# Product brief: ground-air morphing wheeled drone

**Who and why**
- A university robotics group studies indoor inspection. It needs one robot that rolls quietly along a corridor, changes shape, and flies over what it can't pass.

**Volume and cost**
- Two a year.
- Parts and outside work: €2,000 per robot at most.

**On the ground**
- Four wheels; passes gaps 480 mm wide.
- 0.5 m/s on smooth floors; climbs a 1:12 ramp.

**In the air**
- Flies as a quadrotor, hovering on 460 W at 14.8 V for at least 3 minutes.
- Full thrust at least 1.5 times the weight, even late in the charge.
- Walls met sideways must not touch the propellers.
- Survives touchdown at 0.7 m/s.

**Both**
- Changes between rolling and flying within 2 seconds.
- 2.7 kg at most, ready to fly. No payload beyond its own electronics.
- A radio switch stops propellers and ground drives.
- Dry halls and calm, dry days outside.

**Must take the group's standard equipment**
- Four-cell battery, 106 × 34 × 32 mm, 245 g, XT90 plug.
- Single-board computer, 85 × 56 mm, M2.5 holes on 58 × 49 mm, with a 65 × 56 mm plug-on board.
- Autopilot, 85 × 44 × 12.5 mm, sockets facing up.

**Who makes it**
- A university workshop with lathe, mill, saws, laser cutter, sheet-metal and wood tools, and filament and resin printers with 220 mm beds. Outside firms offer moulding, casting, powder printing, gear cutting and circuit boards.

# The design

## What the numbers ask

I estimate 2,180 g, but size the drives for 2,450 g with every lead: 24 N.

- **Hover:** 6 N per rotor. Four 228 mm discs need 188 W in ideal air. At about 41% overall efficiency that is 460 W.
- **Endurance:** 14.8 V × 2.2 Ah = 32.6 Wh. Using 80% at 460 W gives 3.4 minutes.
- **Ramp:** 24 N / 12 = 2 N. Shared by two wheels of 125 mm radius, that is 0.13 N m each, before drag.
- **Landing:** stopping from 0.7 m/s in 6 mm averages 31 N on each of four feet.

## One ring as wheel and propeller guard

| Layout | Result |
|---|---|
| Fixed quadrotor with guards, wheels below | Two 250 mm guards side by side take 500 mm; the gap is 480. Propellers of 8 inches fit, but need about 460 × 9/8 = 518 W |
| Folding legs, with separate wheels and guards | Four more rings of about 80 g bring 2.45 kg to 2.77 kg; the limit is 2.7 |
| **Folding legs, each wheel also the guard** | 432 mm wide on the ground, blades included |

Each leg hangs from a hinge 125 mm from the centre and carries a wheel round its lift motor. Rolling, it stands 13° out from upright. Swung flat, it puts the propeller's axis upright, 206 mm from the centre. Neighbouring wheel centres are then 291 mm apart, which leaves 41 mm between rims.

The rim reaches 11 mm beyond the blade tips, but lies 14 mm below them. A flat wall meets the rim first; a thin object above the rim can still reach a blade.

## Driving a wheel whose hub is full

The 28 mm lift motor fills the hub, so the wheel turns round it on a tube with a 32 mm bore. Two 35 × 44 × 5 bearings fit this tube. A 30 mm bearing would leave 1 mm a side for tube wall and air gap together.

A gear on the 56 mm hub with a 25 mm pinion gives only 2.24:1, and asks 94 N mm of the gearmotor for 0.21 N m at the wheel. I put 187 teeth inside the rim and a 20-tooth pinion on a side bar. At 9.35:1 the same torque asks 22 N mm, which suits a cheap 12 V gearmotor. Its 450 rpm becomes 48 rpm, or 0.63 m/s without load.

The rim is a closed box 9.4 mm deep. I estimate that it moves 0.9 mm at the pinion under half the robot's weight, in a mesh 2.5 mm deep. That needs a test.

Two opposite wheels drive. The leading cross wheel is lifted 8 mm by a 6° swing of its leg. The trailing one, on the battery's side, stays down as a skid. All four together turn the robot on the spot.

## Folding under load

One central drive for all legs would save three servos, but couldn't lift the leading wheel alone. Each hinge therefore has its own servo.

- **Standing up from the feet:** 6 N × 0.19 m = 1.1 N m without friction. The rims also scrape inward: on rubber bands, with a friction of about 0.8, it is 6 N × 0.16 m + 4.8 N × 0.13 m = 1.6 N m partway up. This is the worst case.
- **Rolling on two wheels:** 12 N × 0.066 m = 0.8 N m, less the leg's own weight.
- **Servo:** 1.2 N m working, 3.9 N m stalled, 90°/s. Standing up on rubber exceeds the working torque for about half a second, at 41% of stall; the servo's speed and heat there have to be tested.

In flight, a full thrust of 13 N at 81 mm would load the gears with 1.05 N m. Instead, a bridge across the leg's fork lands on the arm at both ends of travel. The servo's horn holds one cheek of the fork; a small ball bearing carries the other.

## Body between four folded rims

A folded rim comes within 81 mm of the centre along each arm. A 32 mm pack on a 100 mm box face that looked along an arm would reach 82 mm. I turn the box 45°, so its faces look between the arms and the pack hangs upright on one of them. Its corners still clear the rims by 12 mm. The pack alone shifts the balance by 245 × 76 / 2,450 = 7.6 mm; regulators opposite bring some of that back.

Each arm is a 30 × 25 mm beam with a truss below, 81.5 mm deep together. Full thrust makes 2.1 N m at the arm's root, so 26 N at top and bottom. The beam alone would give 83 N. The truss also reaches down to the landing foot, whose sole lies 84 mm under the hinge axis.

## Making two a year

Two robots can't pay for moulds, and the cost aim rules out a milled frame. Most of the structure is filament-printed. Metal goes where the bearings' inner rings and the hot motor sit, and into the pinions.

| Piece | Material | Process and its demand on the shape |
|---|---|---|
| Wheel (4) | PA12 | powder-printed, as it exceeds the 220 mm beds; slots let powder out; bearing seats bored |
| Leg (4) | PETG | printed; everything rises from one flat face; pivot seat bored |
| Arm (4) | PETG | printed on its side, so it bends along the layers |
| Box, core, deck, battery cradle | PETG | printed upright or flat; 45° undersides where possible |
| Motor cover (4) | PETG | printed, with support under the end wall |
| Spigot (4) | 6061-T6 | turned, then windows milled |
| Motor plate (4) | 6061-T6 | laser-cut, flat |
| Pivot hub (4) | 6061-T6 | turned from hexagon bar |
| Pinion (4) | 6061-T6 | turned and hobbed |
| Drive board | FR4 | four-layer circuit board |

Bought parts include the servos, gearmotors, bearings, 2216 lift motors, 9 × 4.5 inch propellers, 30 A speed controllers, regulators and rubber buffers. Clockwise rotors have left-hand studs, so drag tightens every nut.

## Power, leads and stopping

Full thrust draws 4 × 22 = 88 A; the pack gives 2.2 × 60 = 132 A. The XT90 plug is the isolator. Nothing opens the flight supply in the air, since that would drop the robot.

The radio's kill channel stops the rotors through the autopilot. It also has its own path to the drive board, which is to cut the wheels' 12 V at once and the hinges' 7.4 V 5 s later, when the rotors should stand still. The model's notes still switch both together; the delay must be added.

No lead crosses an endlessly turning joint. Speed controller leads are tied to the trusses and pass each hinge in a loop that takes up the fold.

## Assembly and service

1. Melt in the inserts. Fit the power boards to the core.
2. Fit pivot hub, servo and foot to each arm; screw the arms to the core, then the box on top and the cradle to its side.
3. Fit autopilot, deck, computer and drive board.
4. Build each leg: pivot bearing, gearmotor and pinion first, then spigot and lift motor from behind. Slide on the wheel and wind in its retaining ring.
5. Slide the forks over the arms; fit horn screws and shoulder screws. Tie the leads.
6. Run every fold from stop to stop before fitting propellers.

A leg comes off with four horn screws and one shoulder screw, once its leads are unplugged and untied.

## Check against the brief

| Target | Verdict |
|---|---|
| 480 mm gap | Met: 432 mm, blades included |
| 0.5 m/s | To be tested: 0.63 m/s without load |
| Quiet rolling | Not met on bare rims |
| 1:12 ramp | To be tested: 0.13 N m before drag, 0.21 N m working. Facing downhill, it may lean on its leading wheel |
| Hover on 460 W, 3 minutes | To be tested: 460 W and 3.4 minutes estimated |
| Thrust 1.5 × weight | 52 / 24 = 2.2 on a fresh pack; about 1.7 on a spent one, to be tested |
| Walls clear of propellers | Met in level flight, by 11 mm; tilted toward a wall by more than about 30°, a blade touches first. The autopilot caps the lean at 20°, which leaves 10° for overshoot but slows braking |
| Touchdown at 0.7 m/s | To be tested |
| Change within 2 s | To be tested under load, with the rotors' run-down included; 90° takes 1 s at rated speed, which leaves 1 s for the run-down. Standing up on rubber bands asks more than the servos' working torque and may take longer; if so, servos that are quicker under that load are needed. Coasting rotors would probably need longer, so the speed controllers are set to brake them; braking works to loosen the propeller nuts, whose hold must be checked |
| 2.7 kg | To be weighed with leads and rim bands: 2,180 g estimated, 2,450 g allowed for |
| Radio stop | To be tested, both paths |
| Standard equipment | Met: the cradle has 36 × 34.5 mm for the 34 × 32 mm pack, and the power board an XT90 socket; the deck's M2.5 holes lie on 58 × 49 mm; the 85 mm autopilot has 93 mm between the box's walls, and 14.5 mm above it for plugs |
| €2,000 | Not costed; parts and outside work must be priced before release. Printing without moulds, and bought servos and gearmotors, serve it |

Limits and open points:
- The hinges have no brake. Switched off, the robot has only gear and floor friction to keep it standing. Whether that holds has to be tested; if it sinks, the hinges need a brake.
- The rims have no tyres, and the trailing wheel scrapes. The driving pair needs thin rubber bands and the cross pair felt ones, reaching round the inboard edge, on which the splayed wheels stand. Whenever the robot changes shape, that edge also scrapes sideways under load, which can peel a bonded band. The bands' thickness and hold have to be worked out, and their noise and grip tested.
- On the ground the blades stand outboard of the wheels and can be knocked. Turning, they would cut an ankle. The autopilot therefore arms the rotors only when the computer reads all four hinges flat, and the computer lowers no leg until 1 s after they are disarmed. That second is timed, not sensed, so the run-down must be measured on each robot. The radio stop, too, leaves the hinges powered for 5 s, or a leg could sag with its blades turning; meanwhile the computer holds them where they are. If it hangs, a fold under way runs on to its end. That is unsolved: the drive board must be able to halt the servos without the computer.
- While the robot changes shape, a fully limp lead loop could touch the floor. Its slack must be shortened or tied up before release.
- The motors and hinges are unsealed, so it stays in the dry.

The rotor interlock, the rotor braking, the radio stop's delay and the lean cap are settings of the controllers and have no shape in the model below. The rim bands do have one, but the model lacks them; they must be on before release. I won't power the robot with propellers fitted before the interlock and the delay work, nor fly it before the lean cap does.

design.py (build123d, millimetres) builds the pieces and their assembly, and ends with product, the parts list, where each made piece names the folder of its shop programs. Its other words: bodies: what moves as one, the first standing still; joins: how the copies of a body hold; joints: a tree, each at 0 in the pose drawn; stops: copies that meet at the end of a range; couples: gears, screws, belts and cables; rolls: how it runs on the floor; cables: drawn only; order: each copy with the way it comes from, and how far; show: about six seconds of the product at work; along: threaded on before the wire is fixed; yearly: how many are made in a year; spec: the ratings, loads, sizes and flows of such a product; drives: what moves each axis; balances: it walks, flies, swims or balances. Part 1 of 2:

FILE: design.py
"""Ground-air morphing wheeled drone: four folding legs, each with a rim-driven wheel round a lift rotor."""
import math

from build123d import *


# ---- Stance. Stations 0 to 3 are right, far, left and near.
STATIONS = range(4)
SIDES = ("right", "far", "left", "near")
HINGE_R = 125  # centre of the body to the fold axis
LEG_LENGTH = 81  # fold axis to wheel axis
LEG_OFFSET = 26  # fold axis to the wheel's middle plane
SPLAY = 13  # the legs stand this far out from upright
FOLD = 90
CROSS_LIFT = 6  # to roll straight, the leading cross leg swings out this far and lifts its wheel by 8; the trailing one stays down as a tail skid
WHEEL_TURN = (15, 0, 15, 0)
PROP_TURN = (-22, 50, 40, 22)

# ---- Screws and inserts
M3_CLEAR, M25_CLEAR, M16_CLEAR = 3.4, 2.7, 2
INSERT_L, INSERT_HOLE_L = 4, 6.5
M3_INSERT_D, M25_INSERT_D = 4, 3.5
LEAD_IN = 0.5

# ---- Wheel (z along its axis, outward)
WHEEL_D, RIM_W, RIM_ROUND = 250, 14, 2
HUB_D, SPOKES, SPOKE_W, SPOKE_FILLET = 56, 3, 6, 3
SPOKE_ROOT_H, SPOKE_TIP_H, SPOKE_KNEE_R = 12, 5, 88
# The rim is 9.4 deep, so that sintered nylon carries the robot behind its teeth
# It is a closed box, solid at the spokes. Under half the robot's weight it gives 1.8, and moves 0.9 from the pinion in a mesh 2.5 deep
RIM_WALL, RIM_NODE, POWDER_SLOTS, POWDER_SLOT_L = 1.4, 6, 4, 8  # RIM_NODE in degrees; slots in each arc
MODULE, PRESSURE, RING_TEETH, PINION_TEETH = 1.25, 20, 187, 20
RING_W, RING_DEDENDUM, RING_BACKLASH, PINION_BACKLASH = 8, 1.9, 0.4, 0.1
BEARING_BORE, BEARING_D, BEARING_W, BEARING_LAND = 35, 44, 5, 37.6  # 6707
SEAT_D, PIVOT_SEAT_D = 43.9, 8.95  # bored press fits; rib, lip and screw head keep the rings in if the plastic creeps
RIB_W, RIB_BORE = 2, 42  # between the two bearings
BEARING_END = RIB_W / 2 + BEARING_W
PINION_R = MODULE * (RING_TEETH - PINION_TEETH) / 2
SHIELD_SINK, SHIELD_RIM = 0.2, 0.55  # of the bearings

# ---- Leg (origin at the wheel's centre, z outward, x away from the hinge)
LEG_FACE, LEG_T, LEG_DISC_D = -11, 6, 54
STEM_W, STEM_X, FLARE_X, CROTCH_X = 24, -22, -43, -57
FORK_W, HORN_Y, PIVOT_Y, CHEEK_R = 46, 19, -17, 12
BRIDGE_W, GUSSET_GAP = 15, 1  # the fold stop, and the room between its gusset and the beam
STEM_WINDOW_D, STEM_WINDOW_X = 14, -41
BAR_W, SEAT_W, SEAT_BACK, SEAT_INNER, SEAT_OUTER = 14, 15, -21, 16, 8
BAR_SLOT_W, BAR_SLOT_FROM, BAR_SLOT_TO = 5, -68, -85
PHASE_WAY_W, PHASE_WAY_H, PHASE_WAY_R = 10, 2.5, 26  # ramp for the lift motor's leads
HEAD_SINK, HEAD_SINK_D = 1, 6.2
PIVOT_BORE, PIVOT_D, PIVOT_W, PIVOT_LAND, PIVOT_RELIEF = 4, 9, 4, 5.6, 7.4  # 684
SHOULDER_L, SHOULDER_THREAD_L, SHOULDER_HEAD_D, SHOULDER_HEAD_H = 5, 6, 6.5, 3
LEG_BACK = LEG_FACE - LEG_T

# ---- Pivot hub (z outward from the arm's side)
PIVOT_FLANGE_AF, PIVOT_FLANGE_T, PIVOT_HUB_D, PIVOT_HUB_PLAY, PIVOT_GAP = 17, 1.5, 12, 0.2, 0.3
SHOULDER_SEAT_D, SHOULDER_SEAT_L = 4.05, 1.5

# ---- Spigot: an open tube that passes through the leg; windows let air and leads through
SPIGOT_D, SPIGOT_BORE, PILOT_D, PILOT_PLAY = 34.98, 32, 37.5, 0.3
FLANGE_D, FLANGE_T, FLANGE_PCD = 53, 2, 46
AIR_WINDOW_W, AIR_WINDOW_TOP = 10, -7.5
CLIP_GROOVE_D, CLIP_GROOVE_W, CLIP_D, CLIP_T, CLIP_MARGIN, END_PLAY = 33.9, 1, 38.3, 0.8, 1.5, 0.1  # spiral retaining ring for a 35 shaft
CLIP_Z = BEARING_END + END_PLAY
SPIGOT_TOP = CLIP_Z + CLIP_T + CLIP_MARGIN
PLATE_T, PLATE_ARM_W, PLATE_HUB_D, PLATE_HOLE_D = 2, 8, 18, 7  # cross that carries the lift motor

# ---- Lift motor (2216, with its propeller adapter) and propeller (9 x 4.5)
MOTOR_D, MOTOR_L, MOTOR_BASE_H, MOTOR_TAP_L, ADAPTER_H = 28, 35, 7, 5, 3
STATOR_D, STATOR_L, MOTOR_SHAFT_D = 22, 16, 3.17
MOTOR_HOLE_SPANS = (19, 16)  # M3
PHASE_D, PHASE_Z, PHASE_SLEEVE = 2.6, 3, (8.6, 3, 3.2)  # the leads leave the side of the base
PROP_BORE, PROP_HUB_D, PROP_HUB_H, PROP_STUD_L, NUT_D, NUT_H = 5, 13, 7, 13, 10, 8.5
# Blade stations: radius, chord, thickness, pitch angle, height of the chord's middle
BLADE = [(4, 8, 4.4, 10, 3.5), (15, 16, 3.8, 22, 4.7), (26, 25, 3, 26, 5.4), (37, 28, 2.6, 24, 5.5), (48, 26, 2.3, 21, 5.5), (59, 23, 2, 17, 5.5),
         (70, 20, 1.8, 15, 5.5), (81, 17, 1.6, 13, 5.5), (92, 14, 1.4, 11, 5.5), (103, 11, 1.2, 10, 5.5), (114, 6, 0.9, 9, 5.5)]
MOTOR_Z = LEG_BACK - FLANGE_T

# ---- Wheel motor (N20), pinion and cover
N20_W, N20_H, N20_BOX_L, N20_L, N20_ENCODER_L = 10, 12, 9, 24, 4
N20_BOSS_D, N20_SHAFT_D, N20_FLAT, N20_SHAFT_L, N20_HOLES, N20_TAP_L = 4, 3, 1, 10, 9, 2.1
N20_WALL, N20_PLAY, N20_SINK, N20_SINK_D, N20_BOSS_HOLE = 3, 0.3, 1.5, 3.6, 4.3  # the screws go 1.5 in and stay 0.6 short of the gears
PINION_W, PINION_HUB_D, PINION_HUB_L, PINION_BORE, PINION_GAP = 6, 11, 4.6, 3.02, 0.4
SET_SCREW_D, SET_SCREW_L = 3, 4
COVER_W, COVER_H, COVER_L, COVER_WALL, EAR_T, EAR_Y = 15, 17, 24, 1.6, 4, 12
COVER_SLOT = (6, 11)  # lets the lead's plug through
N20_Z = LEG_FACE - N20_WALL

# ---- Speed controller, on the side bar
ESC_W, ESC_L, ESC_T, ESC_Y, TIE_W, TIE_T, TIE_PITCH = 24, 38, 8, -49, 3.6, 1, 22
ESC_X = (BAR_W - ESC_W) / 2
MOTOR_LEAD, BAR_LEAD_X = 3.6, -13  # room for the right wheel motor's lead in a tie, and where it lies on the controller's back

# ---- Arm (origin on the fold axis, x outward, z up)
BEAM_W, BEAM_H, BEAM_ROOT, BEAM_NOSE, NOSE_CHAMFER, BEAM_WALL = 30, 25, -92, 19.5, 2, 2.3
HOLLOW_FROM, HOLLOW_TO = -68, -40
LEAD_SLOT_W, GROMMET_WAY_D = 3.2, 6  # open way for the servo's lead
TRUSS_T, TRUSS_ROOT, TRUSS_LOW, TRUSS_END, TRUSS_KNEE, MEMBER = 12, -83, -69, 3, -44, 8
TOE_X, TOE_W, WINDOW_ROUND = -30, 12, 2
FOOT_D, FOOT_H, FOOT_STUD = 10, 15, 6  # gives 6 in a landing at 0.7 m/s
INNER_WINDOW, OUTER_WINDOW = (-74, -35, -62), (-25, -4, -37)  # from x, to x, sill
TOP_SCREWS_R = (38, 51)
TENON_R, TENON_L, TENON_W, TENON_H, TENON_PLAY = 46, 8, 7, 2.6, 0.3  # locates the arm in the box's floor
TENON_Y = (TENON_W - BEAM_W) / 2
LEAD_TIE_X, BUNDLE = -52, 5.5  # where the speed controller's leads are tied to the truss
BEAM_TIE_X, BEAM_LEAD_Z = -40, -8  # where the right wheel motor's lead is tied to the beam
TRUSS_Y = (TRUSS_T - BEAM_W) / 2
POST_X = (TRUSS_ROOT + INNER_WINDOW[0]) / 2

# ---- Fold servo (standard format, low profile)
SERVO_L, SERVO_W, SERVO_H, SERVO_NOSE, SERVO_PLAY = 40.5, 20, 24, 10.25, 0.25
SERVO_BASE_Y, TAB_Y, TAB_T, TAB_L, TAB_W = -10.5, 6, 2.5, 54.5, 18
SERVO_HOLES = (49, 10)
SPLINE_D, HORN_D, HORN_T, HORN_PCD = 5.9, 20, 3, 14
GROMMET_D, GROMMET_L, GROMMET_Y = 4.5, 2, -7.5
SERVO_X = SERVO_NOSE - SERVO_L / 2
POCKET_Y = SERVO_BASE_Y - SERVO_PLAY
PIVOT_WALL, PIVOT_NOSE = POCKET_Y + BEAM_W / 2, (FORK_W - BEAM_W) / 2 - PIVOT_W

# ---- Body (origin in the middle of the box's underside, -y the front face)
BODY_TURN = 45
BOX_W, BOX_H, BOX_WALL, BOX_FLOOR, BOX_ROUND = 100, 52, 3.5, 3, 4
WINDOW_W, WINDOW_SILL, WINDOW_TOP = 74, 14, 42
PORT_W, PORT_SILL = 60, 36  # notch for the computer's sockets
CARD_PORT, CARD_PORT_Y, CARD_PORT_SILL = (22, 14), 26, 6  # for the autopilot's card and USB socket
POST_W, DECK_Z, DECK_SCREWS = 12, 33, 85
FLOOR_SLOT_X, FLOOR_SLOT_W, FLOOR_SLOT_L = 36, 14, 29
DECK_W, DECK_T, DECK_BOSS_D, DECK_BOSS_H = 92, 2, 7.5, 3
DECK_NOTCH_X, DECK_NOTCH_L, DECK_WINDOW = 31, 40, (34, 44)
CORE_W, CORE_WALL, CORE_GAP, BELLY_W, BELLY_T, LOBE_D = 44, 1.6, 0.6, 62, 3, 13
CORE_RIB_W, CORE_RIB_OUT, CORE_RIB_IN, CORE_WINDOW_D = 8, 3.5, 3, 16
BELLY_Z = TRUSS_LOW - BEAM_H / 2

# ---- Battery (4S 2200 mAh) and its cradle
PACK_T, PACK_W, PACK_L, PACK_X = 32, 34, 106, -76
CRADLE_WALL, CRADLE_FLOOR, CRADLE_SIDE, CRADLE_LIP = 2, 5, 12, 10
PACK_PLAY_T, PACK_PLAY_W, PACK_LEAD_IN, PACK_PAD = 2.5, 2, 1.5, (1.5, 30, 80)  # room for a swollen pack, and the foam behind it
CRADLE_PAD_W, CRADLE_SCREWS, CRADLE_SCREW_Z, CRADLE_SINK = 28, 18, 20, 4.5
TONGUE_W, TONGUE_X, CRADLE_BOSS = 12, -38, 5
STRAP_W, STRAP_T, STRAP_Z = 20, 1.2, (-54, -22)
PACK_Z = BELLY_Z + CRADLE_FLOOR
CRADLE_BACK, CRADLE_W = PACK_X + PACK_T / 2 + PACK_PAD[0], PACK_W + PACK_PLAY_W + 2 * CRADLE_WALL

# ---- Electronics
PI_W, PI_L, PI_T, PI_HOLES = 56, 85, 1.6, (49, 58)  # Raspberry Pi 4 B
HAT_L, HAT_T, HAT_ROUND, STANDOFF_H, STANDOFF_AF, STANDOFF_STUD = 65, 1.6, 3, 11, 4.5, 5  # HAT standard
PILOT_BOX, PAD = (44, 85, 12.5), (40, 60, 3)  # autopilot and its foam
# Its sockets all face up: x, y, length. Motor outputs, supply, serial link, receiver, cell monitor
PILOT_SOCKETS = [(10, -34, 16), (-3, -24, 10), (-13, -13, 10), (-13, 13, 9), (-14, -34, 7)]
MONITOR, MONITOR_Z = (7, 24, 39), -72  # cell monitor, on the core
RECEIVER, RECEIVER_AT = (12, 17, 22), (-39, 29)
PDB_W, PDB_L, PDB_T, PDB_HOLES, PDB_Z, XT90_Y = 36, 50, 1.6, 30.5, -57, 25  # M3 on 30.5
XT90, XT90_NOSE, XT90_GRIP = (21, 10.5, 15), 9, 11
SMALL_BEC, LARGE_BEC, BEC_Z = (9, 19, 43), (12, 30, 45), -53
# Sockets on the drive board, from its centre
MOTOR_SOCKETS = [(-9.5, -28), (9.5, -28), (9.5, 28), (-9.5, 28)]
SERVO_SOCKETS = [(0.8, -5), (0.8, 5), (-13.5, 5), (-13.5, -5)]
INLET_12V, INLET_SERVO, INLET_5V, UART_SOCKET, KILL_SOCKET = (22, -20), (23.5, 8.5), (-15.5, -20.4), (-16, 21.5), (-17, 15)
PI_Z = DECK_Z + DECK_T + DECK_BOSS_H
HAT_Z = PI_Z + PI_T + STANDOFF_H
HAT_Y = (HAT_L - PI_L) / 2

# ---- Frames
COS, SIN = math.cos(math.radians(SPLAY)), math.sin(math.radians(SPLAY))
HUB_Z = (WHEEL_D / 2 - RIM_ROUND) * COS + (RIM_W / 2 - RIM_ROUND) * SIN + RIM_ROUND
HINGE_Z = HUB_Z + LEG_LENGTH * COS - LEG_OFFSET * SIN
BODY = Pos(0, 0, HINGE_Z + BEAM_H / 2) * Rot(0, 0, BODY_TURN)
ARMS = [Rot(0, 0, 90 * k) * Pos(HINGE_R, 0, HINGE_Z) for k in STATIONS]
LEGS = [arm * Rot(0, 90 - SPLAY, 0) * Pos(LEG_LENGTH, 0, LEG_OFFSET) for arm in ARMS]
ON_FLOOR = (Align.CENTER, Align.CENTER, Align.MIN)
HANGING = (Align.CENTER, Align.CENTER, Align.MAX)
FLIP, TO_PLUS_Y, TO_MINUS_Y, TO_MINUS_X, TO_PLUS_X = Rot(180, 0, 0), Rot(-90, 0, 0), Rot(90, 0, 0), Rot(0, -90, 0), Rot(0, 90, 0)


def polar(r, degrees):
    return r * math.cos(math.radians(degrees)), r * math.sin(math.radians(degrees))


def grid(dx, dy, x=0.0, y=0.0):
    return [(x + i * dx / 2, y + j * dy / 2) for i in (-1, 1) for j in (-1, 1)]


def in_body(k, r, across):
    """A place on arm k, r from the centre, in the body's x and y."""
    p = (Rot(0, 0, 90 * k - BODY_TURN) * Pos(r, across)).position
    return p.X, p.Y


# Screw seats: each z axis points out of the work, toward the head.
SERVO_SEATS = [Pos(x, TAB_Y, z) * TO_PLUS_Y for x, z in grid(*SERVO_HOLES, SERVO_X)]
PIVOT_SEAT = Pos(0, -BEAM_W / 2, 0) * TO_MINUS_Y
TOP_SEATS = [Pos(r - HINGE_R, 0, BEAM_H / 2) for r in TOP_SCREWS_R]
POST_SEAT, FOOT_SEAT = (Pos(x, TRUSS_Y, TRUSS_LOW) * FLIP for x in (POST_X, TOE_X))
HORN_HOLES = [polar(HORN_PCD / 2, 45 + 90 * i) for i in range(4)]
HORN_SEATS = [Pos(x - LEG_LENGTH, FORK_W / 2, z - LEG_OFFSET) * TO_PLUS_Y for x, z in HORN_HOLES]
MOTOR_HOLES = [polar(MOTOR_HOLE_SPANS[i % 2] / 2, 45 + 90 * i) for i in range(4)]
FLANGE_HOLES = [polar(FLANGE_PCD / 2, 45 + 90 * i) for i in range(4)]
MOTOR_SEATS = [Pos(x, y, MOTOR_Z) * FLIP for x, y in MOTOR_HOLES]
FLANGE_SEATS = [Pos(x, y, LEG_BACK) * FLIP for x, y in FLANGE_HOLES]
N20_SEATS = [Pos(0, -PINION_R + s * N20_HOLES / 2, LEG_FACE) for s in (-1, 1)]
COVER_SEAT = Pos(0, -PINION_R + EAR_Y, SEAT_BACK) * FLIP
DECK_SEATS = [Pos(x, y, DECK_Z) for x, y in grid(DECK_SCREWS, DECK_SCREWS)]
PI_SPOTS = grid(*PI_HOLES, 0, HAT_Y)
CRADLE_SEATS = [Pos(-BOX_W / 2, s * CRADLE_SCREWS / 2, CRADLE_SCREW_Z) * TO_MINUS_X for s in (-1, 1)]
TONGUE_SEAT = Pos(TONGUE_X, 0, BELLY_Z) * FLIP
PDB_PLACE = Pos(0, -CORE_W / 2 - CORE_RIB_OUT, PDB_Z) * TO_MINUS_Y
PDB_SEATS = [PDB_PLACE * Pos(x, y) for x, y in grid(PDB_HOLES, PDB_HOLES)]
BELLY_SPOTS = [in_body(k, HINGE_R + POST_X, TRUSS_Y) for k in STATIONS]
FLOOR_SPOTS = [in_body(k, r, 0) for k in STATIONS for r in TOP_SCREWS_R]
PINION_PLACE = Pos(0, -PINION_R, LEG_FACE + PINION_GAP)
RATIO = RING_TEETH / PINION_TEETH
PINIONS = [LEGS[k] * PINION_PLACE * Rot(0, 0, math.remainder(WHEEL_TURN[k] + 90, 360 / RING_TEETH) * RATIO) for k in STATIONS]  # each turned into mesh


def half_tooth(teeth, r, thinning):
    """Half the angle that an involute tooth takes up at radius r, in degrees."""
    pitch_r, alpha = MODULE * teeth / 2, math.radians(PRESSURE)
    beta = math.acos(min(pitch_r * math.cos(alpha) / r, 1))
    return math.degrees((math.pi * MODULE / 2 - thinning) / 2 / pitch_r + math.tan(alpha) - alpha - math.tan(beta) + beta)


def gear_outline(teeth, root_r, tip_r, thinning, curved):
    """An involute gear with a tooth on +x. Its flanks are arcs, or straight on a very large gear"""
    start_r = max(root_r, MODULE * teeth / 2 * math.cos(math.radians(PRESSURE)))
    edges = []
    for i in range(teeth):
        def at(r, side, tooth=i):
            return polar(r, 360 * tooth / teeth + side * half_tooth(teeth, r, thinning))
        for side in (-1, 1):
            if curved:
                edges.append(Edge.make_line(at(root_r, side), at(start_r, side)))
                edges.append(Edge.make_three_point_arc(at(start_r, side), at((start_r + tip_r) / 2, side), at(tip_r, side)))
            else:
                edges.append(Edge.make_line(at(root_r, side), at(tip_r, side)))
        edges.append(Edge.make_line(at(tip_r, -1), at(tip_r, 1)))
        edges.append(Edge.make_line(at(root_r, 1), at(root_r, -1, i + 1)))
    face = Face(Wire(edges))
    return face if face.normal_at().Z > 0 else -face


# ================================================================ Made pieces
def make_wheel():
    """Three-spoke wheel; in flight its rim lies 14 below the blade tips and 11 beyond them. Too wide for the filament printer's bed, it is sintered"""
    rim_r, face, pitch_r = WHEEL_D / 2, RIM_W / 2, MODULE * RING_TEETH / 2
    tip_r, root_r, arc = pitch_r - MODULE, pitch_r + RING_DEDENDUM, 360 / SPOKES - RIM_NODE
    with BuildPart() as wheel:
        with BuildSketch(Plane.XY.offset(-face)) as plan:
            Circle(tip_r + 1)
            Circle(tip_r, mode=Mode.SUBTRACT)
            Circle(HUB_D / 2)
            with PolarLocations(tip_r / 2, SPOKES, start_angle=180):
                Rectangle(tip_r + 1, SPOKE_W)
            fillet([v for v in plan.vertices() if abs(v.Y) > 1], SPOKE_FILLET)
        extrude(amount=RIM_W)
        # The spokes thin toward the rim, where the pinion passes behind them.
        with BuildSketch(Plane.XZ):
            Polygon((HUB_D / 2, -face), (rim_r, -face), (rim_r, face - SPOKE_TIP_H), (SPOKE_KNEE_R, face - SPOKE_TIP_H), (HUB_D / 2, face - SPOKE_ROOT_H), align=None)
        revolve(axis=Axis.Z, mode=Mode.SUBTRACT)
        with BuildSketch(Plane.XZ) as rim:
            Polygon((tip_r, -face), (rim_r, -face), (rim_r, face), (tip_r, face), align=None)
            fillet(rim.vertices().group_by(Axis.X)[-1], RIM_ROUND)
        revolve(axis=Axis.Z)
        # Between the spokes the rim is hollow; slots in its inboard face let the powder out
        inside, outside, step, side = root_r + RIM_WALL, rim_r - RIM_WALL, RING_W - face + RIM_WALL, face - RIM_WALL
        for start in (180 + RIM_NODE / 2 + 360 * i / SPOKES for i in range(SPOKES)):
            with BuildSketch(Plane.XZ.rotated((0, 0, start))):
                Polygon((inside, -side), (outside, -side), (outside, side), (tip_r + RIM_WALL, side), (tip_r + RIM_WALL, step), (inside, step), align=None)
            revolve(axis=Axis.Z, revolution_arc=arc, mode=Mode.SUBTRACT)
            with BuildSketch(Plane.XY.offset(-face)):
                with PolarLocations(inside + RIM_WALL + 0.1, POWDER_SLOTS, start + RIM_NODE / 2, arc - RIM_NODE, endpoint=True):
                    SlotOverall(POWDER_SLOT_L, 2 * RIM_WALL, rotation=90)
            extrude(amount=RIM_WALL, mode=Mode.SUBTRACT)
        # Two seats for 6707 bearings, with a rib between them.
        with BuildSketch(Plane.XZ):
            seat = [(RIB_BORE / 2, RIB_W / 2), (SEAT_D / 2, RIB_W / 2), (SEAT_D / 2, face - LEAD_IN), (SEAT_D / 2 + LEAD_IN, face), (0, face)]
            Polygon(*[(r, -z) for r, z in reversed(seat)], *seat, align=None)
        revolve(axis=Axis.Z, mode=Mode.SUBTRACT)
        # Inner teeth on the inboard side of the rim
        extrude(Pos(0, 0, -face) * gear_outline(RING_TEETH, tip_r - 0.2, root_r, -RING_BACKLASH, False) - Pos(0, 0, -face) * Face(Wire.make_circle(tip_r - 1)), amount=RING_W, dir=(0, 0, 1), mode=Mode.SUBTRACT)
    return wheel.part


def make_leg():
    """Fork, stem, hub ring and the side bar that carries the wheel motor."""
    back, half, stop_x = LEG_BACK, FORK_W / 2, -LEG_LENGTH - BEAM_H / 2
    top_x, stop_z = stop_x - BRIDGE_W, BEAM_H / 2 - LEG_OFFSET
    with BuildPart() as leg:
        with BuildSketch(Plane.XY.offset(back)) as plate:
            outline = [(0, STEM_W / 2), (STEM_X, STEM_W / 2), (FLARE_X, half), (CROTCH_X, half)]
            Polygon(*outline, *[(x, -y) for x, y in reversed(outline)], align=None)
            Circle(LEG_DISC_D / 2)
            Rectangle(BAR_W, PINION_R, align=(Align.CENTER, Align.MAX))
            fillet([v for v in plate.vertices() if -LEG_DISC_D / 2 < v.X and v.Y > -LEG_DISC_D and abs(v.Y) > 1], WINDOW_ROUND * 2)
            with Locations((STEM_WINDOW_X, 0)):
                Circle(STEM_WINDOW_D / 2, mode=Mode.SUBTRACT)
            with Locations((0, (BAR_SLOT_FROM + BAR_SLOT_TO) / 2)):
                SlotOverall(BAR_SLOT_FROM - BAR_SLOT_TO, BAR_SLOT_W, rotation=90, mode=Mode.SUBTRACT)
        extrude(amount=LEG_T)
        # Cheeks: one for the servo's horn, a thicker one for the pivot bearing.
        for inner_y, outer_y in ((HORN_Y, half), (PIVOT_Y, -half)):
            with BuildSketch(Plane.XZ.offset(-inner_y)):
                Polygon((top_x, stop_z), cheek_touch((top_x, stop_z), 1), (-LEG_LENGTH, -LEG_OFFSET), cheek_touch((FLARE_X, back), -1),
                        (FLARE_X, back), (FLARE_X, LEG_FACE), (top_x, LEG_FACE), align=None)
                with Locations((-LEG_LENGTH, -LEG_OFFSET)):
                    Circle(CHEEK_R)
            extrude(amount=inner_y - outer_y)
        # The bridge lands on the beam with its edge when upright and with its face in flight.
        with Locations((stop_x, 0, LEG_FACE)):
            Box(BRIDGE_W, FORK_W, LEG_FACE - stop_z, align=(Align.MAX, Align.CENTER, Align.MAX))
        # A gusset inside the horn's cheek carries the bridge close to the beam, so that it bears the stalled servo
        with BuildSketch(Plane.XZ.offset(-HORN_Y)):
            Polygon((top_x, stop_z), cheek_touch((top_x, stop_z), 1), (stop_x, stop_z), align=None)
            with Locations((stop_x, stop_z)):
                Rectangle(BRIDGE_W, 2 * CHEEK_R, align=(Align.MAX, Align.MAX), mode=Mode.INTERSECT)
        extrude(amount=HORN_Y - BEAM_W / 2 - GUSSET_GAP)
        # Seat for the N20 gearbox, 12 x 10 with two M1.6 at 9.
        with BuildSketch(Plane.XY.offset(SEAT_BACK)):
            with Locations((0, -PINION_R + (SEAT_INNER - SEAT_OUTER) / 2)):
                RectangleRounded(SEAT_W, SEAT_INNER + SEAT_OUTER, 1)
        extrude(amount=LEG_FACE - SEAT_BACK)
        with Locations((0, -PINION_R, N20_Z)):
            Box(N20_W + 2 * N20_PLAY, N20_H + 2 * N20_PLAY, N20_BOX_L, align=HANGING, mode=Mode.SUBTRACT)
        with Locations((0, -PINION_R, LEG_FACE)):
            Hole(N20_BOSS_HOLE / 2, LEG_T)
        with Locations(*N20_SEATS):
            CounterBoreHole(M16_CLEAR / 2, N20_SINK_D / 2, N20_SINK, LEG_T)
        with Locations(COVER_SEAT, *FLANGE_SEATS):
            Hole(M3_INSERT_D / 2, INSERT_HOLE_L)
        # Hub ring: seat for the spigot, and a ramp for the three phases
        with Locations(Pos(0, 0, back) * FLIP):
            CounterSinkHole((PILOT_D + PILOT_PLAY) / 2, (PILOT_D + PILOT_PLAY) / 2 + LEAD_IN, LEG_T + 1, 90)
        with BuildSketch(Plane.YZ):
            Polygon((0, back), (0, back + PHASE_WAY_H), (-PILOT_D / 2 - 1, back + PHASE_WAY_H), (-PHASE_WAY_R, back), align=None)
        extrude(amount=PHASE_WAY_W / 2, both=True, mode=Mode.SUBTRACT)
        with Locations(*HORN_SEATS):
            CounterBoreHole(M3_CLEAR / 2, HEAD_SINK_D / 2, HEAD_SINK, half - HORN_Y + 1)
        with Locations(Pos(-LEG_LENGTH, -half, -LEG_OFFSET) * TO_MINUS_Y):
            CounterBoreHole(PIVOT_RELIEF / 2, PIVOT_SEAT_D / 2, PIVOT_W, half + PIVOT_Y + 1)
            Cone(PIVOT_SEAT_D / 2, PIVOT_SEAT_D / 2 + LEAD_IN, LEAD_IN, align=HANGING, mode=Mode.SUBTRACT)
        # The pivot hub's nose slides in along a groove inside that cheek
        with Locations((-LEG_LENGTH, PIVOT_W - half, -LEG_OFFSET)):
            Box(PIVOT_RELIEF, BEAM_W / 2, 2 * CHEEK_R, align=(Align.CENTER, Align.MIN, Align.MAX), mode=Mode.SUBTRACT)
    return leg.part


def cheek_touch(point, side):
    """Where a line from the point touches the round end of the cheek."""
    dx, dz = point[0] + LEG_LENGTH, point[1] + LEG_OFFSET
    x, z = polar(CHEEK_R, math.degrees(math.atan2(dz, dx) + side * math.acos(CHEEK_R / math.hypot(dx, dz))))
    return x - LEG_LENGTH, z - LEG_OFFSET


def make_arm():
    """Beam with the fold servo in its end, on a truss whose toe takes the landing foot."""
    under, rear = -BEAM_H / 2, Plane.XZ.offset(BEAM_W / 2)
    pocket_h = SERVO_W + 2 * SERVO_PLAY
    with BuildPart() as arm:
        with BuildSketch(rear) as beam:
            with Locations((BEAM_ROOT, 0)):
                Rectangle(BEAM_NOSE - BEAM_ROOT, BEAM_H, align=(Align.MIN, Align.CENTER))
            chamfer(beam.vertices().group_by(Axis.X)[-1], NOSE_CHAMFER)
        extrude(amount=-BEAM_W)
        with BuildSketch(rear) as truss:
            toe = TOE_X + TOE_W / 2
            Polygon((TRUSS_ROOT, under), (TRUSS_ROOT, TRUSS_LOW), (toe, TRUSS_LOW), (toe, TRUSS_KNEE - MEMBER), (TRUSS_END, TRUSS_KNEE), (TRUSS_END, under), align=None)
            for x0, x1, sill in (INNER_WINDOW, OUTER_WINDOW):
                with Locations((x0, sill)):
                    RectangleRounded(x1 - x0, under - sill + WINDOW_ROUND, WINDOW_ROUND, align=(Align.MIN, Align.MIN), mode=Mode.SUBTRACT)
            fillet([v for v in truss.vertices() if TRUSS_KNEE - MEMBER - 1 < v.Y < TRUSS_KNEE + 1], WINDOW_ROUND * 2)
        extrude(amount=-TRUSS_T)
        with Locations((TENON_R - HINGE_R, TENON_Y, BEAM_H / 2)):
            Box(TENON_L, TENON_W, TENON_H, align=ON_FLOOR)
        chamfer(arm.edges().group_by(Axis.Z)[-1], LEAD_IN)
        # Servo pocket and the recess for its tabs, four holes on 49 x 10
        for length, floor_y in ((SERVO_L, POCKET_Y), (TAB_L, TAB_Y)):
            with Locations((SERVO_X, floor_y, 0)):
                Box(length + 2 * SERVO_PLAY, BEAM_W, pocket_h, align=(Align.CENTER, Align.MIN, Align.CENTER), mode=Mode.SUBTRACT)
        # The beam is a channel. The servo's grommet and lead drop into an open slot that leads to it.
        with BuildSketch(rear.offset(-BEAM_WALL)):
            with Locations((HOLLOW_FROM, 0)):
                RectangleRounded(HOLLOW_TO - HOLLOW_FROM, BEAM_H - 2 * BEAM_WALL, WINDOW_ROUND, align=(Align.MIN, Align.CENTER))
        extrude(amount=-BEAM_W, mode=Mode.SUBTRACT)
        with BuildSketch(Plane.XZ.offset(-POCKET_Y)):
            with Locations((SERVO_NOSE - SERVO_L - SERVO_PLAY, 0)):
                Circle(GROMMET_WAY_D / 2)
            with Locations((HOLLOW_TO, 0)):
                Rectangle(SERVO_L / 2, LEAD_SLOT_W)
        extrude(amount=-BEAM_W, mode=Mode.SUBTRACT)
        with Locations(*SERVO_SEATS, *TOP_SEATS, POST_SEAT, FOOT_SEAT):
            Cylinder(M3_INSERT_D / 2, INSERT_HOLE_L, align=HANGING, mode=Mode.SUBTRACT)
        # Seat of the pivot hub, whose flange lies between this wall and the servo
        with BuildSketch(Plane.XZ.offset(-POCKET_Y)):
            RegularPolygon((PIVOT_FLANGE_AF + PIVOT_HUB_PLAY) / 2, 6, major_radius=False)
        extrude(amount=PIVOT_FLANGE_T, mode=Mode.SUBTRACT)
        with Locations(PIVOT_SEAT):
            Hole((PIVOT_HUB_D + PIVOT_HUB_PLAY) / 2, PIVOT_WALL)
    return arm.part


def make_electronics_box():
    """Open box on the four arms: autopilot below, computer above."""
    with BuildPart() as box:
        with BuildSketch():
            RectangleRounded(BOX_W, BOX_W, BOX_ROUND)
        extrude(amount=BOX_H)
        with BuildSketch(Plane.XY.offset(BOX_FLOOR)):
            RectangleRounded(BOX_W - 2 * BOX_WALL, BOX_W - 2 * BOX_WALL, BOX_ROUND - BOX_WALL)
        extrude(amount=BOX_H, mode=Mode.SUBTRACT)
        # Corner posts for the deck, and ribs for the cradle's screws
        with BuildSketch(Plane.XY.offset(BOX_FLOOR)):
            with GridLocations(BOX_W - POST_W, BOX_W - POST_W, 2, 2):
                RectangleRounded(POST_W, POST_W, BOX_ROUND)
        extrude(amount=DECK_Z - BOX_FLOOR)
        with Locations(*[(-BOX_W / 2, seat.position.Y, 0) for seat in CRADLE_SEATS]):
            Box(CRADLE_BOSS, CORE_RIB_W, CRADLE_SCREW_Z + CRADLE_BOSS, align=(Align.MIN, Align.CENTER, Align.MIN))
        with BuildSketch(Plane.XZ.offset(BOX_W / 2)):
            with Locations((0, WINDOW_SILL)):
                RectangleRounded(WINDOW_W, WINDOW_TOP - WINDOW_SILL, WINDOW_ROUND, align=(Align.CENTER, Align.MIN))
        extrude(amount=-BOX_WALL, mode=Mode.SUBTRACT)
        with BuildSketch(Plane.XZ.offset(-BOX_W / 2)):
            with Locations((0, PORT_SILL)):
                RectangleRounded(PORT_W, BOX_H, WINDOW_ROUND, align=(Align.CENTER, Align.MIN))
        extrude(amount=BOX_WALL, mode=Mode.SUBTRACT)
        with BuildSketch(Plane.YZ.offset(BOX_W / 2)):
            with Locations((CARD_PORT_Y, CARD_PORT_SILL)):
                RectangleRounded(*CARD_PORT, WINDOW_ROUND, align=(Align.CENTER, Align.MIN))
        extrude(amount=-BOX_WALL, mode=Mode.SUBTRACT)
        with BuildSketch():
            with GridLocations(2 * FLOOR_SLOT_X, 0, 2, 1):
                SlotOverall(FLOOR_SLOT_L, FLOOR_SLOT_W, rotation=90)
            with Locations(*FLOOR_SPOTS):
                Circle(M3_CLEAR / 2)
            with PolarLocations(TENON_R, len(STATIONS), start_angle=-BODY_TURN), Locations((0, TENON_Y)):
                Rectangle(TENON_L + 2 * TENON_PLAY, TENON_W + 2 * TENON_PLAY)
        extrude(amount=BOX_FLOOR, mode=Mode.SUBTRACT)
        with Locations(*DECK_SEATS, *CRADLE_SEATS):
            Hole(M3_INSERT_D / 2, INSERT_HOLE_L)
    return box.part


def make_deck():
    """Carries the Raspberry Pi, M2.5 on 58 x 49; cables rise through the notches at its sides."""
    with BuildPart() as deck:
        with BuildSketch():
            RectangleRounded(DECK_W, DECK_W, BOX_ROUND)
            with GridLocations(2 * DECK_NOTCH_X + DECK_NOTCH_L, 0, 2, 1):
                RectangleRounded(DECK_NOTCH_L, DECK_NOTCH_L, BOX_ROUND, mode=Mode.SUBTRACT)
            with Locations((0, HAT_Y)):
                RectangleRounded(*DECK_WINDOW, BOX_ROUND, mode=Mode.SUBTRACT)
            with GridLocations(DECK_SCREWS, DECK_SCREWS, 2, 2):
                Circle(M3_CLEAR / 2, mode=Mode.SUBTRACT)
        extrude(amount=DECK_T)
        with Locations(*PI_SPOTS):
            Cylinder(DECK_BOSS_D / 2, DECK_T + DECK_BOSS_H, align=ON_FLOOR)
            Hole(M25_INSERT_D / 2)
    return deck.part


def make_core():
    """Belly plate that ties the four trusses together, with a column for the power boards."""
    height = -BELLY_Z - CORE_GAP
    with BuildPart() as core:
        with BuildSketch(Plane.XY.offset(BELLY_Z)):
            RectangleRounded(BELLY_W, BELLY_W, BOX_ROUND)
            for x, y in (*BELLY_SPOTS, (TONGUE_X, 0)):
                SlotCenterPoint((x / 2, y / 2), (x, y), LOBE_D)
            with Locations(*BELLY_SPOTS, (TONGUE_X, 0)):
                Circle(M3_CLEAR / 2, mode=Mode.SUBTRACT)
            RectangleRounded(CORE_W - 2 * CORE_RIB_W, CORE_W - 2 * CORE_RIB_W, BOX_ROUND, mode=Mode.SUBTRACT)
        extrude(amount=-BELLY_T)
        with BuildSketch(Plane.XY.offset(BELLY_Z)):
            RectangleRounded(CORE_W, CORE_W, BOX_ROUND)
            RectangleRounded(CORE_W - 2 * CORE_WALL, CORE_W - 2 * CORE_WALL, BOX_ROUND - CORE_WALL, mode=Mode.SUBTRACT)
        extrude(amount=height)
        # Two ribs take the distribution board, M3 on 30.5 square
        with BuildSketch(Plane.XY.offset(BELLY_Z)):
            with Locations(*[(s * PDB_HOLES / 2, -CORE_W / 2 + (CORE_RIB_IN - CORE_RIB_OUT) / 2) for s in (-1, 1)]):
                RectangleRounded(CORE_RIB_W, CORE_RIB_IN + CORE_RIB_OUT, 1)
        extrude(amount=PDB_Z + PDB_HOLES / 2 + CORE_RIB_W / 2 - BELLY_Z)
        with Locations(*PDB_SEATS):
            Hole(M3_INSERT_D / 2, INSERT_HOLE_L + 1)
        # A diamond window in each wall lets cables cross the column
        for plane in (Plane.XZ, Plane.YZ):
            with BuildSketch(plane):
                with Locations((0, -CORE_WINDOW_D)):
                    RegularPolygon(CORE_WINDOW_D * 0.75, 4)
            extrude(amount=CORE_W, both=True, mode=Mode.SUBTRACT)
    return core.part


def make_battery_cradle():
    """Holds the pack upright beside the left face of the box."""
    back_x, front_x, inner_w = CRADLE_BACK, PACK_X - PACK_T / 2 - PACK_PLAY_T, PACK_W + PACK_PLAY_W
    wall_x, top_z, lip_z = back_x + CRADLE_WALL, PACK_Z + PACK_L, PACK_Z + CRADLE_LIP
    with BuildPart() as cradle:
        with Locations((wall_x, 0, BELLY_Z)):
            Box(CRADLE_SIDE, CRADLE_W, top_z - BELLY_Z, align=(Align.MAX, Align.CENTER, Align.MIN))
            Box(wall_x - front_x + CRADLE_WALL, CRADLE_W, lip_z - BELLY_Z, align=(Align.MAX, Align.CENTER, Align.MIN))
        fillet(cradle.edges().filter_by(Axis.Z).group_by(Axis.X)[0] + cradle.edges().filter_by(Axis.Z).group_by(Axis.X)[-1], CRADLE_WALL / 2)
        with Locations((back_x, 0, PACK_Z)):
            Box(back_x - front_x, inner_w, PACK_L, align=(Align.MAX, Align.CENTER, Align.MIN), mode=Mode.SUBTRACT)
        # Lead-ins on the lip and on top of the cheeks
        for z, to_x in ((lip_z, wall_x - CRADLE_SIDE), (top_z, back_x)):
            for rise in (0, PACK_LEAD_IN):
                with BuildSketch(Plane.XY.offset(z - PACK_LEAD_IN + rise)):
                    with Locations((to_x, 0)):
                        Rectangle(to_x - front_x + rise, inner_w + 2 * rise, align=(Align.MAX, Align.CENTER))
            loft(mode=Mode.SUBTRACT)
        # Pad against the box and tongue on the belly plate
        with BuildSketch(Plane.XZ):
            pad_z, reach = 2 * CRADLE_SCREW_Z - top_z, -BOX_W / 2 - wall_x
            Polygon((wall_x, pad_z - reach), (-BOX_W / 2, pad_z), (-BOX_W / 2, top_z), (wall_x, top_z), align=None)
        extrude(amount=CRADLE_PAD_W / 2, both=True)
        with BuildSketch(Plane.XY.offset(BELLY_Z)):
            with Locations((wall_x, 0)):
                Rectangle(TONGUE_X - wall_x, TONGUE_W, align=(Align.MIN, Align.CENTER))
            with Locations((TONGUE_X, 0)):
                Circle(TONGUE_W / 2)
                Circle(M3_INSERT_D / 2, mode=Mode.SUBTRACT)
        extrude(amount=CRADLE_FLOOR)
        with Locations(*[seat * Pos(0, 0, -BOX_W / 2 - back_x) for seat in CRADLE_SEATS]):
            CounterBoreHole(M3_CLEAR / 2, HEAD_SINK_D / 2, CRADLE_SINK, PACK_T)
    return cradle.part


def make_motor_cover():
    """Cap over the wheel motor and its encoder; z runs away from the leg."""
    with BuildPart() as cover:
        with BuildSketch():
            RectangleRounded(COVER_W, COVER_H, WINDOW_ROUND)
        extrude(amount=COVER_L)
        chamfer(cover.edges().group_by(Axis.Z)[-1], LEAD_IN)
        with BuildSketch():
            SlotCenterPoint((0, -EAR_Y * 0.75), (0, -EAR_Y), 2 * (SEAT_INNER - EAR_Y))
        extrude(amount=EAR_T)
        Box(N20_W + 2 * N20_PLAY, N20_H + 2 * N20_PLAY, COVER_L - COVER_WALL, align=ON_FLOOR, mode=Mode.SUBTRACT)
        with BuildSketch():
            RectangleRounded(*COVER_SLOT, 1)
        extrude(amount=COVER_L, mode=Mode.SUBTRACT)
        with Locations((0, -EAR_Y)):
            Hole(M3_CLEAR / 2)
    return cover.part


def make_spigot():
    """Tube round the lift motor, on which the wheel bearings sit. Thrust pulls its flange against the back of the leg."""
    r, bore, edge, groove_top = SPIGOT_D / 2, SPIGOT_BORE / 2, LEAD_IN, CLIP_Z + CLIP_T
    with BuildPart() as spigot:
        with BuildSketch(Plane.XZ):
            Polygon((bore, MOTOR_Z), (FLANGE_D / 2, MOTOR_Z), (FLANGE_D / 2, LEG_BACK), (PILOT_D / 2, LEG_BACK), (PILOT_D / 2, -BEARING_END), (r, -BEARING_END),
                    (r, SPIGOT_TOP - edge), (r - edge, SPIGOT_TOP), (bore, SPIGOT_TOP), align=None)
            with Locations((CLIP_GROOVE_D / 2, groove_top)):
                Rectangle(r, CLIP_GROOVE_W, align=(Align.MIN, Align.MAX), mode=Mode.SUBTRACT)
        revolve(axis=Axis.Z)
        with Locations((0, 0, AIR_WINDOW_TOP)), PolarLocations(0, 2, angular_range=180):
            Box(2 * FLANGE_D, AIR_WINDOW_W, FLANGE_D, align=HANGING, mode=Mode.SUBTRACT)
        with Locations(*FLANGE_HOLES):
            Hole(M3_CLEAR / 2)
    return spigot.part


def make_motor_plate():
    """Cross under the lift motor, M3 on 16 x 19; air leaves between its arms"""
    with BuildPart() as plate:
        with BuildSketch():
            Circle(PLATE_HUB_D / 2)
            with PolarLocations(0, 2, 45, 180):
                SlotCenterToCenter(FLANGE_PCD, PLATE_ARM_W)
            Circle(PLATE_HOLE_D / 2, mode=Mode.SUBTRACT)
            with Locations(*MOTOR_HOLES, *FLANGE_HOLES):
                Circle(M3_CLEAR / 2, mode=Mode.SUBTRACT)
        extrude(amount=PLATE_T)
    return plate.part


def make_pivot_hub():
    """Carries the fork's bearing, which the shoulder screw clamps on its nose"""
    with BuildPart() as hub:
        with BuildSketch(Plane.XY.offset(-PIVOT_WALL)):
            RegularPolygon(PIVOT_FLANGE_AF / 2, 6, major_radius=False)
        extrude(amount=PIVOT_FLANGE_T)
        with BuildSketch(Plane.XZ):
            r, nose, face, edge = PIVOT_HUB_D / 2, PIVOT_LAND / 2, -PIVOT_Y - BEAM_W / 2 - PIVOT_GAP, LEAD_IN
            Polygon((0, -PIVOT_WALL), (r, -PIVOT_WALL), (r, face - edge), (r - edge, face), (nose, face), (nose, PIVOT_NOSE), (0, PIVOT_NOSE), align=None)
        revolve(axis=Axis.Z)
        with Locations((0, 0, PIVOT_NOSE)):
            CounterBoreHole(1.5, SHOULDER_SEAT_D / 2, SHOULDER_SEAT_L)
    return hub.part


def make_pinion():
    """Drives the rim; a set screw bears on the flat of the N20's 3 mm shaft."""
    pitch_r = MODULE * PINION_TEETH / 2
    teeth = Pos(0, 0, PINION_HUB_L) * Rot(0, 0, -90) * gear_outline(PINION_TEETH, pitch_r - 1.25 * MODULE, pitch_r + MODULE, PINION_BACKLASH, True)
    with BuildPart() as pinion:
        Cylinder(PINION_HUB_D / 2, PINION_HUB_L, align=ON_FLOOR)
        extrude(teeth, amount=PINION_W, dir=(0, 0, 1))
        Hole(PINION_BORE / 2)
        Cone(PINION_BORE / 2 + LEAD_IN / 2, PINION_BORE / 2, LEAD_IN / 2, align=ON_FLOOR, mode=Mode.SUBTRACT)
        with Locations(Pos(0, 0, PINION_HUB_L / 2) * TO_PLUS_X):
            Cylinder(SET_SCREW_D / 2, PINION_HUB_D, align=ON_FLOOR, mode=Mode.SUBTRACT)
    return pinion.part


def make_drive_board():
    """Raspberry Pi HAT outline, 65 x 56 with M2.5 on 58 x 49."""
    with BuildPart() as board:
        with BuildSketch():
            RectangleRounded(PI_W, HAT_L, HAT_ROUND)
            with GridLocations(*PI_HOLES, 2, 2):
                Circle(M25_CLEAR / 2, mode=Mode.SUBTRACT)
        extrude(amount=HAT_T)
    return board.part


# ================================================================ Bought pieces
def ring(bore, outside, width):
    with BuildPart() as part:
        with BuildSketch():
            Circle(outside / 2)
            Circle(bore / 2, mode=Mode.SUBTRACT)
        extrude(amount=width)
    return part.part


def shielded_ring(bore, outside, width):
    with BuildPart() as part:
        add(ring(bore, outside, width))
        with Locations(Pos(0, 0, width), FLIP):
            Hole(outside / 2 - SHIELD_RIM, SHIELD_SINK)
    return part.part


def block(size, corner):
    """A sleeved or cased unit, standing on z = 0."""
    with BuildPart() as part:
        Box(*size, align=ON_FLOOR)
        fillet(part.edges().filter_by(Axis.Z), corner)
    return part.part


def round_head_screw(d, length, head_d, head_h, top_d, key):
    """Button or pan head screw."""
    with BuildPart() as screw:
        with BuildSketch(Plane.XZ):
            with BuildLine():
                rim = (head_d / 2, head_h / 5)
                Polyline((top_d / 2, head_h), (0, head_h), (0, -length), (0.38 * d, -length), (d / 2, 0.12 * d - length), (d / 2, 0), (head_d / 2, 0), rim)
                RadiusArc(rim, (top_d / 2, head_h), -head_d / 2)
            make_face()
        revolve(axis=Axis.Z)
        with BuildSketch(Plane.XY.offset(head_h)):
            RegularPolygon(key / 2, 6, major_radius=False)
        extrude(amount=-0.6 * head_h, mode=Mode.SUBTRACT)
    return screw.part


def button_screw(length):
    return round_head_screw(3, length, 5.7, 1.65, 2.5, 2)


def make_insert(d, outside):
    with BuildPart() as insert:
        Cylinder(outside / 2, INSERT_L, align=HANGING)
        Hole(d / 2)
    return insert.part


def make_set_screw():
    with BuildPart() as screw:
        Cylinder(SET_SCREW_D / 2, SET_SCREW_L, align=HANGING)
        chamfer(screw.edges().sort_by(Axis.Z)[0], 0.35)
        with BuildSketch():
            RegularPolygon(0.75, 6, major_radius=False)
        extrude(amount=-1.5, mode=Mode.SUBTRACT)
    return screw.part


def make_shoulder_screw():
    """The shoulder's end is at z = 0."""
    with BuildPart() as screw:
        Cylinder(1.5, SHOULDER_THREAD_L, align=HANGING)
        Cylinder(PIVOT_BORE / 2, SHOULDER_L, align=ON_FLOOR)
        with Locations((0, 0, SHOULDER_L)):
            Cylinder(SHOULDER_HEAD_D / 2, SHOULDER_HEAD_H, align=ON_FLOOR)
        with BuildSketch(Plane.XY.offset(SHOULDER_L + SHOULDER_HEAD_H)):
            RegularPolygon(1.25, 6, major_radius=False)
        extrude(amount=-2, mode=Mode.SUBTRACT)
    return screw.part


def make_standoff():
    with BuildPart() as standoff:
        with BuildSketch():
            RegularPolygon(STANDOFF_AF / 2, 6, major_radius=False)
        extrude(amount=STANDOFF_H)
        Cylinder(1.25, STANDOFF_STUD, align=HANGING)
        with Locations((0, 0, STANDOFF_H)):
            Hole(1.25, 6)
    return standoff.part


def make_foot():
    with BuildPart() as foot:
        Cylinder(FOOT_D / 2, FOOT_H, align=ON_FLOOR)
        fillet(foot.edges().sort_by(Axis.Z)[-1], 2)
        Cylinder(1.5, FOOT_STUD, align=HANGING)
    return foot.part


def make_fold_servo():
    """Case, in the arm's coordinates."""
    top = SERVO_BASE_Y + SERVO_H
    with BuildPart() as servo:
        with BuildSketch(Plane.XZ.offset(-SERVO_BASE_Y)):
            with Locations((SERVO_X, 0)):
                RectangleRounded(SERVO_L, SERVO_W, 1.5)
        extrude(amount=-SERVO_H)
        with BuildSketch(Plane.XZ.offset(-TAB_Y)):
            with Locations((SERVO_X, 0)):
                RectangleRounded(TAB_L, TAB_W, 1.5)
                with GridLocations(*SERVO_HOLES, 2, 2):
                    Circle(M3_CLEAR / 2, mode=Mode.SUBTRACT)
        extrude(amount=-TAB_T)
        with Locations(Pos(0, top, 0) * TO_PLUS_Y):
            Cylinder(SPLINE_D + 0.5, 1, align=ON_FLOOR)
            Hole(SPLINE_D / 2 + 0.05, 8)
        with Locations(Pos(SERVO_NOSE - SERVO_L, GROMMET_Y, 0) * TO_MINUS_X):
            Cylinder(GROMMET_D / 2, GROMMET_L, align=ON_FLOOR)
    return servo.part


def make_servo_horn():
    """Output shaft with its disc horn; the horn's face is z = 0."""
    with BuildPart() as horn:
        Cylinder(HORN_D / 2, HORN_T, align=HANGING)
        Cylinder(SPLINE_D / 2 + 1.5, HORN_T + 1.2, align=HANGING)
        Cylinder(SPLINE_D / 2, HORN_Y - TAB_Y, align=HANGING)
        with Locations(*HORN_HOLES):
            Hole(1.5, HORN_T)
    return horn.part

def make_lift_motor_stator():
    with BuildPart() as stator:
        with BuildSketch(Plane.XZ):
            Polygon((MOTOR_SHAFT_D / 2 + 0.03, 0), (MOTOR_D / 2 - 1.5, 0), (MOTOR_D / 2, 3), (MOTOR_D / 2, MOTOR_BASE_H), (4.5, MOTOR_BASE_H), (4.5, MOTOR_BASE_H + 2),
                    (STATOR_D / 2, MOTOR_BASE_H + 2), (STATOR_D / 2, MOTOR_BASE_H + 2 + STATOR_L), (MOTOR_SHAFT_D / 2 + 0.03, MOTOR_BASE_H + 2 + STATOR_L), align=None)
        revolve(axis=Axis.Z)
        with Locations(*MOTOR_HOLES):
            Cylinder(1.5, MOTOR_TAP_L, align=ON_FLOOR, mode=Mode.SUBTRACT)
        with Locations((0, -MOTOR_D / 2, PHASE_Z)):
            Box(PHASE_SLEEVE[0], 2 * PHASE_SLEEVE[1], PHASE_SLEEVE[2])
        with PolarLocations(MOTOR_D / 3, 3, 0, 270):
            Cylinder(2.5, MOTOR_BASE_H, align=ON_FLOOR, mode=Mode.SUBTRACT)
    return stator.part


def make_lift_motor_bell():
    skirt, roof = MOTOR_BASE_H + 0.5, MOTOR_L - ADAPTER_H - 3
    with BuildPart() as bell:
        with BuildSketch(Plane.XZ):
            Polygon((0, 0), (MOTOR_SHAFT_D / 2, 0), (MOTOR_SHAFT_D / 2, roof), (STATOR_D / 2 + 0.3, roof), (STATOR_D / 2 + 0.3, skirt), (MOTOR_D / 2, skirt), (MOTOR_D / 2, roof),
                    (PROP_HUB_D / 2, MOTOR_L - ADAPTER_H), (PROP_HUB_D / 2, MOTOR_L), (PROP_BORE / 2, MOTOR_L), (PROP_BORE / 2, MOTOR_L + PROP_STUD_L), (0, MOTOR_L + PROP_STUD_L), align=None)
        revolve(axis=Axis.Z)
        with PolarLocations(9, 6):
            Hole(1.8)
    return bell.part


def make_propeller(hand):
    """Hand 1 turns anticlockwise and -1 clockwise, seen from the side that it pulls toward."""
    with BuildPart() as blade:
        for radius, chord, thickness, pitch, height in BLADE:
            with BuildSketch(Plane.YZ.offset(radius)):
                with BuildLine():
                    ends = [Vector(0, height) + Vector(polar(side * chord / 2, hand * pitch)) for side in (-1, 1)]
                    for camber in (0.7, -0.3):
                        ThreePointArc(ends[0], Vector(0, height) + Vector(polar(camber * thickness, hand * pitch + 90)), ends[1])
                make_face()
        loft()
    with BuildPart() as propeller:
        Cylinder(PROP_HUB_D / 2, PROP_HUB_H, align=ON_FLOOR)
        with PolarLocations(0, 2):
            add(blade.part)
        Hole(PROP_BORE / 2 + 0.02)
    return propeller.part


def make_propeller_nut():
    with BuildPart() as nut:
        Cylinder(NUT_D / 2, NUT_H, align=ON_FLOOR)
        fillet(nut.edges().sort_by(Axis.Z)[-1], NUT_D / 2 - 1)
        with GridLocations(NUT_D + 8, 0, 2, 1):
            Box(NUT_D, NUT_D, NUT_H, align=ON_FLOOR, mode=Mode.SUBTRACT)
        Cylinder(PROP_BORE / 2, NUT_H - 1.5, align=ON_FLOOR, mode=Mode.SUBTRACT)
    return nut.part


def make_wheel_motor():
    """N20 gearmotor with its encoder; the gearbox's face is z = 0."""
    with BuildPart() as motor:
        Box(N20_W, N20_H, N20_BOX_L, align=HANGING)
        with BuildSketch():
            Circle(N20_H / 2)
            Rectangle(N20_W, N20_H, mode=Mode.INTERSECT)
        extrude(amount=-N20_L - N20_ENCODER_L)
        Cylinder(N20_BOSS_D / 2, 0.7, align=ON_FLOOR)
        Hole(N20_SHAFT_D / 2 + 0.03, 4)
        with GridLocations(0, N20_HOLES, 1, 2):
            Hole(0.8, N20_TAP_L)
    return motor.part


def make_wheel_motor_shaft():
    with BuildPart() as shaft:
        with Locations((0, 0, N20_SHAFT_L)):
            Cylinder(N20_SHAFT_D / 2, N20_SHAFT_L + 3.9, align=HANGING)
        with Locations((N20_FLAT, 0, 2)):
            Box(N20_SHAFT_D, N20_SHAFT_D, N20_SHAFT_L, align=(Align.MIN, Align.CENTER, Align.MIN), mode=Mode.SUBTRACT)
    return shaft.part


def make_speed_controller():
    with BuildPart() as esc:
        Box(ESC_W, ESC_L, ESC_T, align=HANGING)
        fillet(esc.edges().filter_by(Axis.Y), 1.5)
    return esc.part


def band(outline, thickness, width):
    """A tie or strap drawn tight round an outline, centred on z = 0."""
    with BuildPart() as part:
        with BuildSketch():
            Polygon(*outline, align=None)
            offset(amount=thickness)
            Polygon(*outline, align=None, mode=Mode.SUBTRACT)
        extrude(amount=width / 2, both=True)
    return part.part


def make_cable_tie(*bulge):
    top, back = ESC_X - ESC_W / 2, LEG_BACK
    return band([(top, back - ESC_T), *bulge, (BAR_W / 2, back - ESC_T), (BAR_W / 2, LEG_FACE), (-BAR_W / 2, LEG_FACE), (top, back)], TIE_T, TIE_W)


def make_bar_tie():
    """Round the side bar, the speed controller and the wheel motor's lead on its back"""
    return make_cable_tie(*[(BAR_LEAD_X + s, LEG_BACK - ESC_T - MOTOR_LEAD) for s in (-1, 1)])


def make_beam_tie():
    """Through the truss's inner window, round the beam and the wheel motor's lead beside it, its head under the beam and away from the rim; x and y are the arm's y and z"""
    side, top = BEAM_W / 2, BEAM_H / 2
    bulge = [(-side - MOTOR_LEAD, BEAM_LEAD_Z + s) for s in (1, -1)]
    return band([(side, -top), (side, top), (-side, top), *bulge, (-side, -top)], TIE_T, TIE_W)


def make_lead_tie():
    """Round the truss's bottom member and the leads beside it; x and y are the arm's y and z."""
    face, back, sill = -BEAM_W / 2, TRUSS_T - BEAM_W / 2, INNER_WINDOW[2]
    middle = (sill + TRUSS_LOW) / 2
    return band([(back, TRUSS_LOW), (back, sill), (face - 2, sill), (face - BUNDLE, middle + 1), (face - BUNDLE, middle - 1), (face - 2, TRUSS_LOW)], TIE_T, TIE_W)


def make_battery_strap():
    front, back, side = PACK_X - PACK_T / 2, CRADLE_BACK + CRADLE_WALL, CRADLE_W / 2
    half = [(back, side), (back - CRADLE_SIDE, side), (front, PACK_W / 2)]
    return band([*half, *[(x, -y) for x, y in reversed(half)]], STRAP_T, STRAP_W)


def make_computer():
    """Raspberry Pi 4 B, its sockets toward +y."""
    with BuildPart() as pi:
        with BuildSketch():
            RectangleRounded(PI_W, PI_L, HAT_ROUND)
            with Locations(*PI_SPOTS):
                Circle(M25_CLEAR / 2, mode=Mode.SUBTRACT)
        extrude(amount=PI_T)
        # USB, Ethernet, the foot of the pin header, processor, power and video sockets
        for x, y, size in ((19, 36, (13, 17, 16)), (1, 36, (13, 17, 16)), (-17.75, 34, (16, 21, 13.5)), (-PI_HOLES[0] / 2, HAT_Y, (5, 51, 2.3)),
                           (-4.5, -13, (15, 15, 2.4)), (25, -31.3, (7.5, 9, 3.2)), (25, -16.5, (7.5, 7, 3)), (25, -3, (7.5, 7, 3))):
            with Locations((x, y, PI_T)):
                Box(*size, align=ON_FLOOR)
    return pi.part


def make_autopilot():
    """Its JST GH sockets are sunk in the top; card and USB socket are in the right side."""
    width, _, height = PILOT_BOX
    with BuildPart() as pilot:
        add(block(PILOT_BOX, 6))
        for x, y, length in PILOT_SOCKETS:
            with Locations((x, y, height)):
                Box(length, 4.5, 4, align=HANGING, mode=Mode.SUBTRACT)
        for z, size in ((4, (8, 12, 1.5)), (8.5, (8, 9, 3.2))):
            with Locations((width / 2, CARD_PORT_Y, z)):
                Box(*size, mode=Mode.SUBTRACT)
    return pilot.part


def make_distribution_board():
    """With its shunt, capacitor and upright XT90 socket."""
    with BuildPart() as pdb:
        with BuildSketch():
            with Locations((0, (PDB_L - PDB_W) / 2)):
                RectangleRounded(PDB_W, PDB_L, 2)
            with GridLocations(PDB_HOLES, PDB_HOLES, 2, 2):
                Circle(1.6, mode=Mode.SUBTRACT)
        extrude(amount=PDB_T)
        with Locations((0, XT90_Y, PDB_T)):
            Box(*XT90, align=ON_FLOOR)
            with Locations((0, 0, XT90[2])):
                Box(XT90[0] - 2, XT90[1] - 2, XT90_NOSE, align=HANGING, mode=Mode.SUBTRACT)
        with Locations((0, 12, PDB_T)):
            Box(12, 6, 2, align=ON_FLOOR)
        Cylinder(5, 14, align=ON_FLOOR)
    return pdb.part
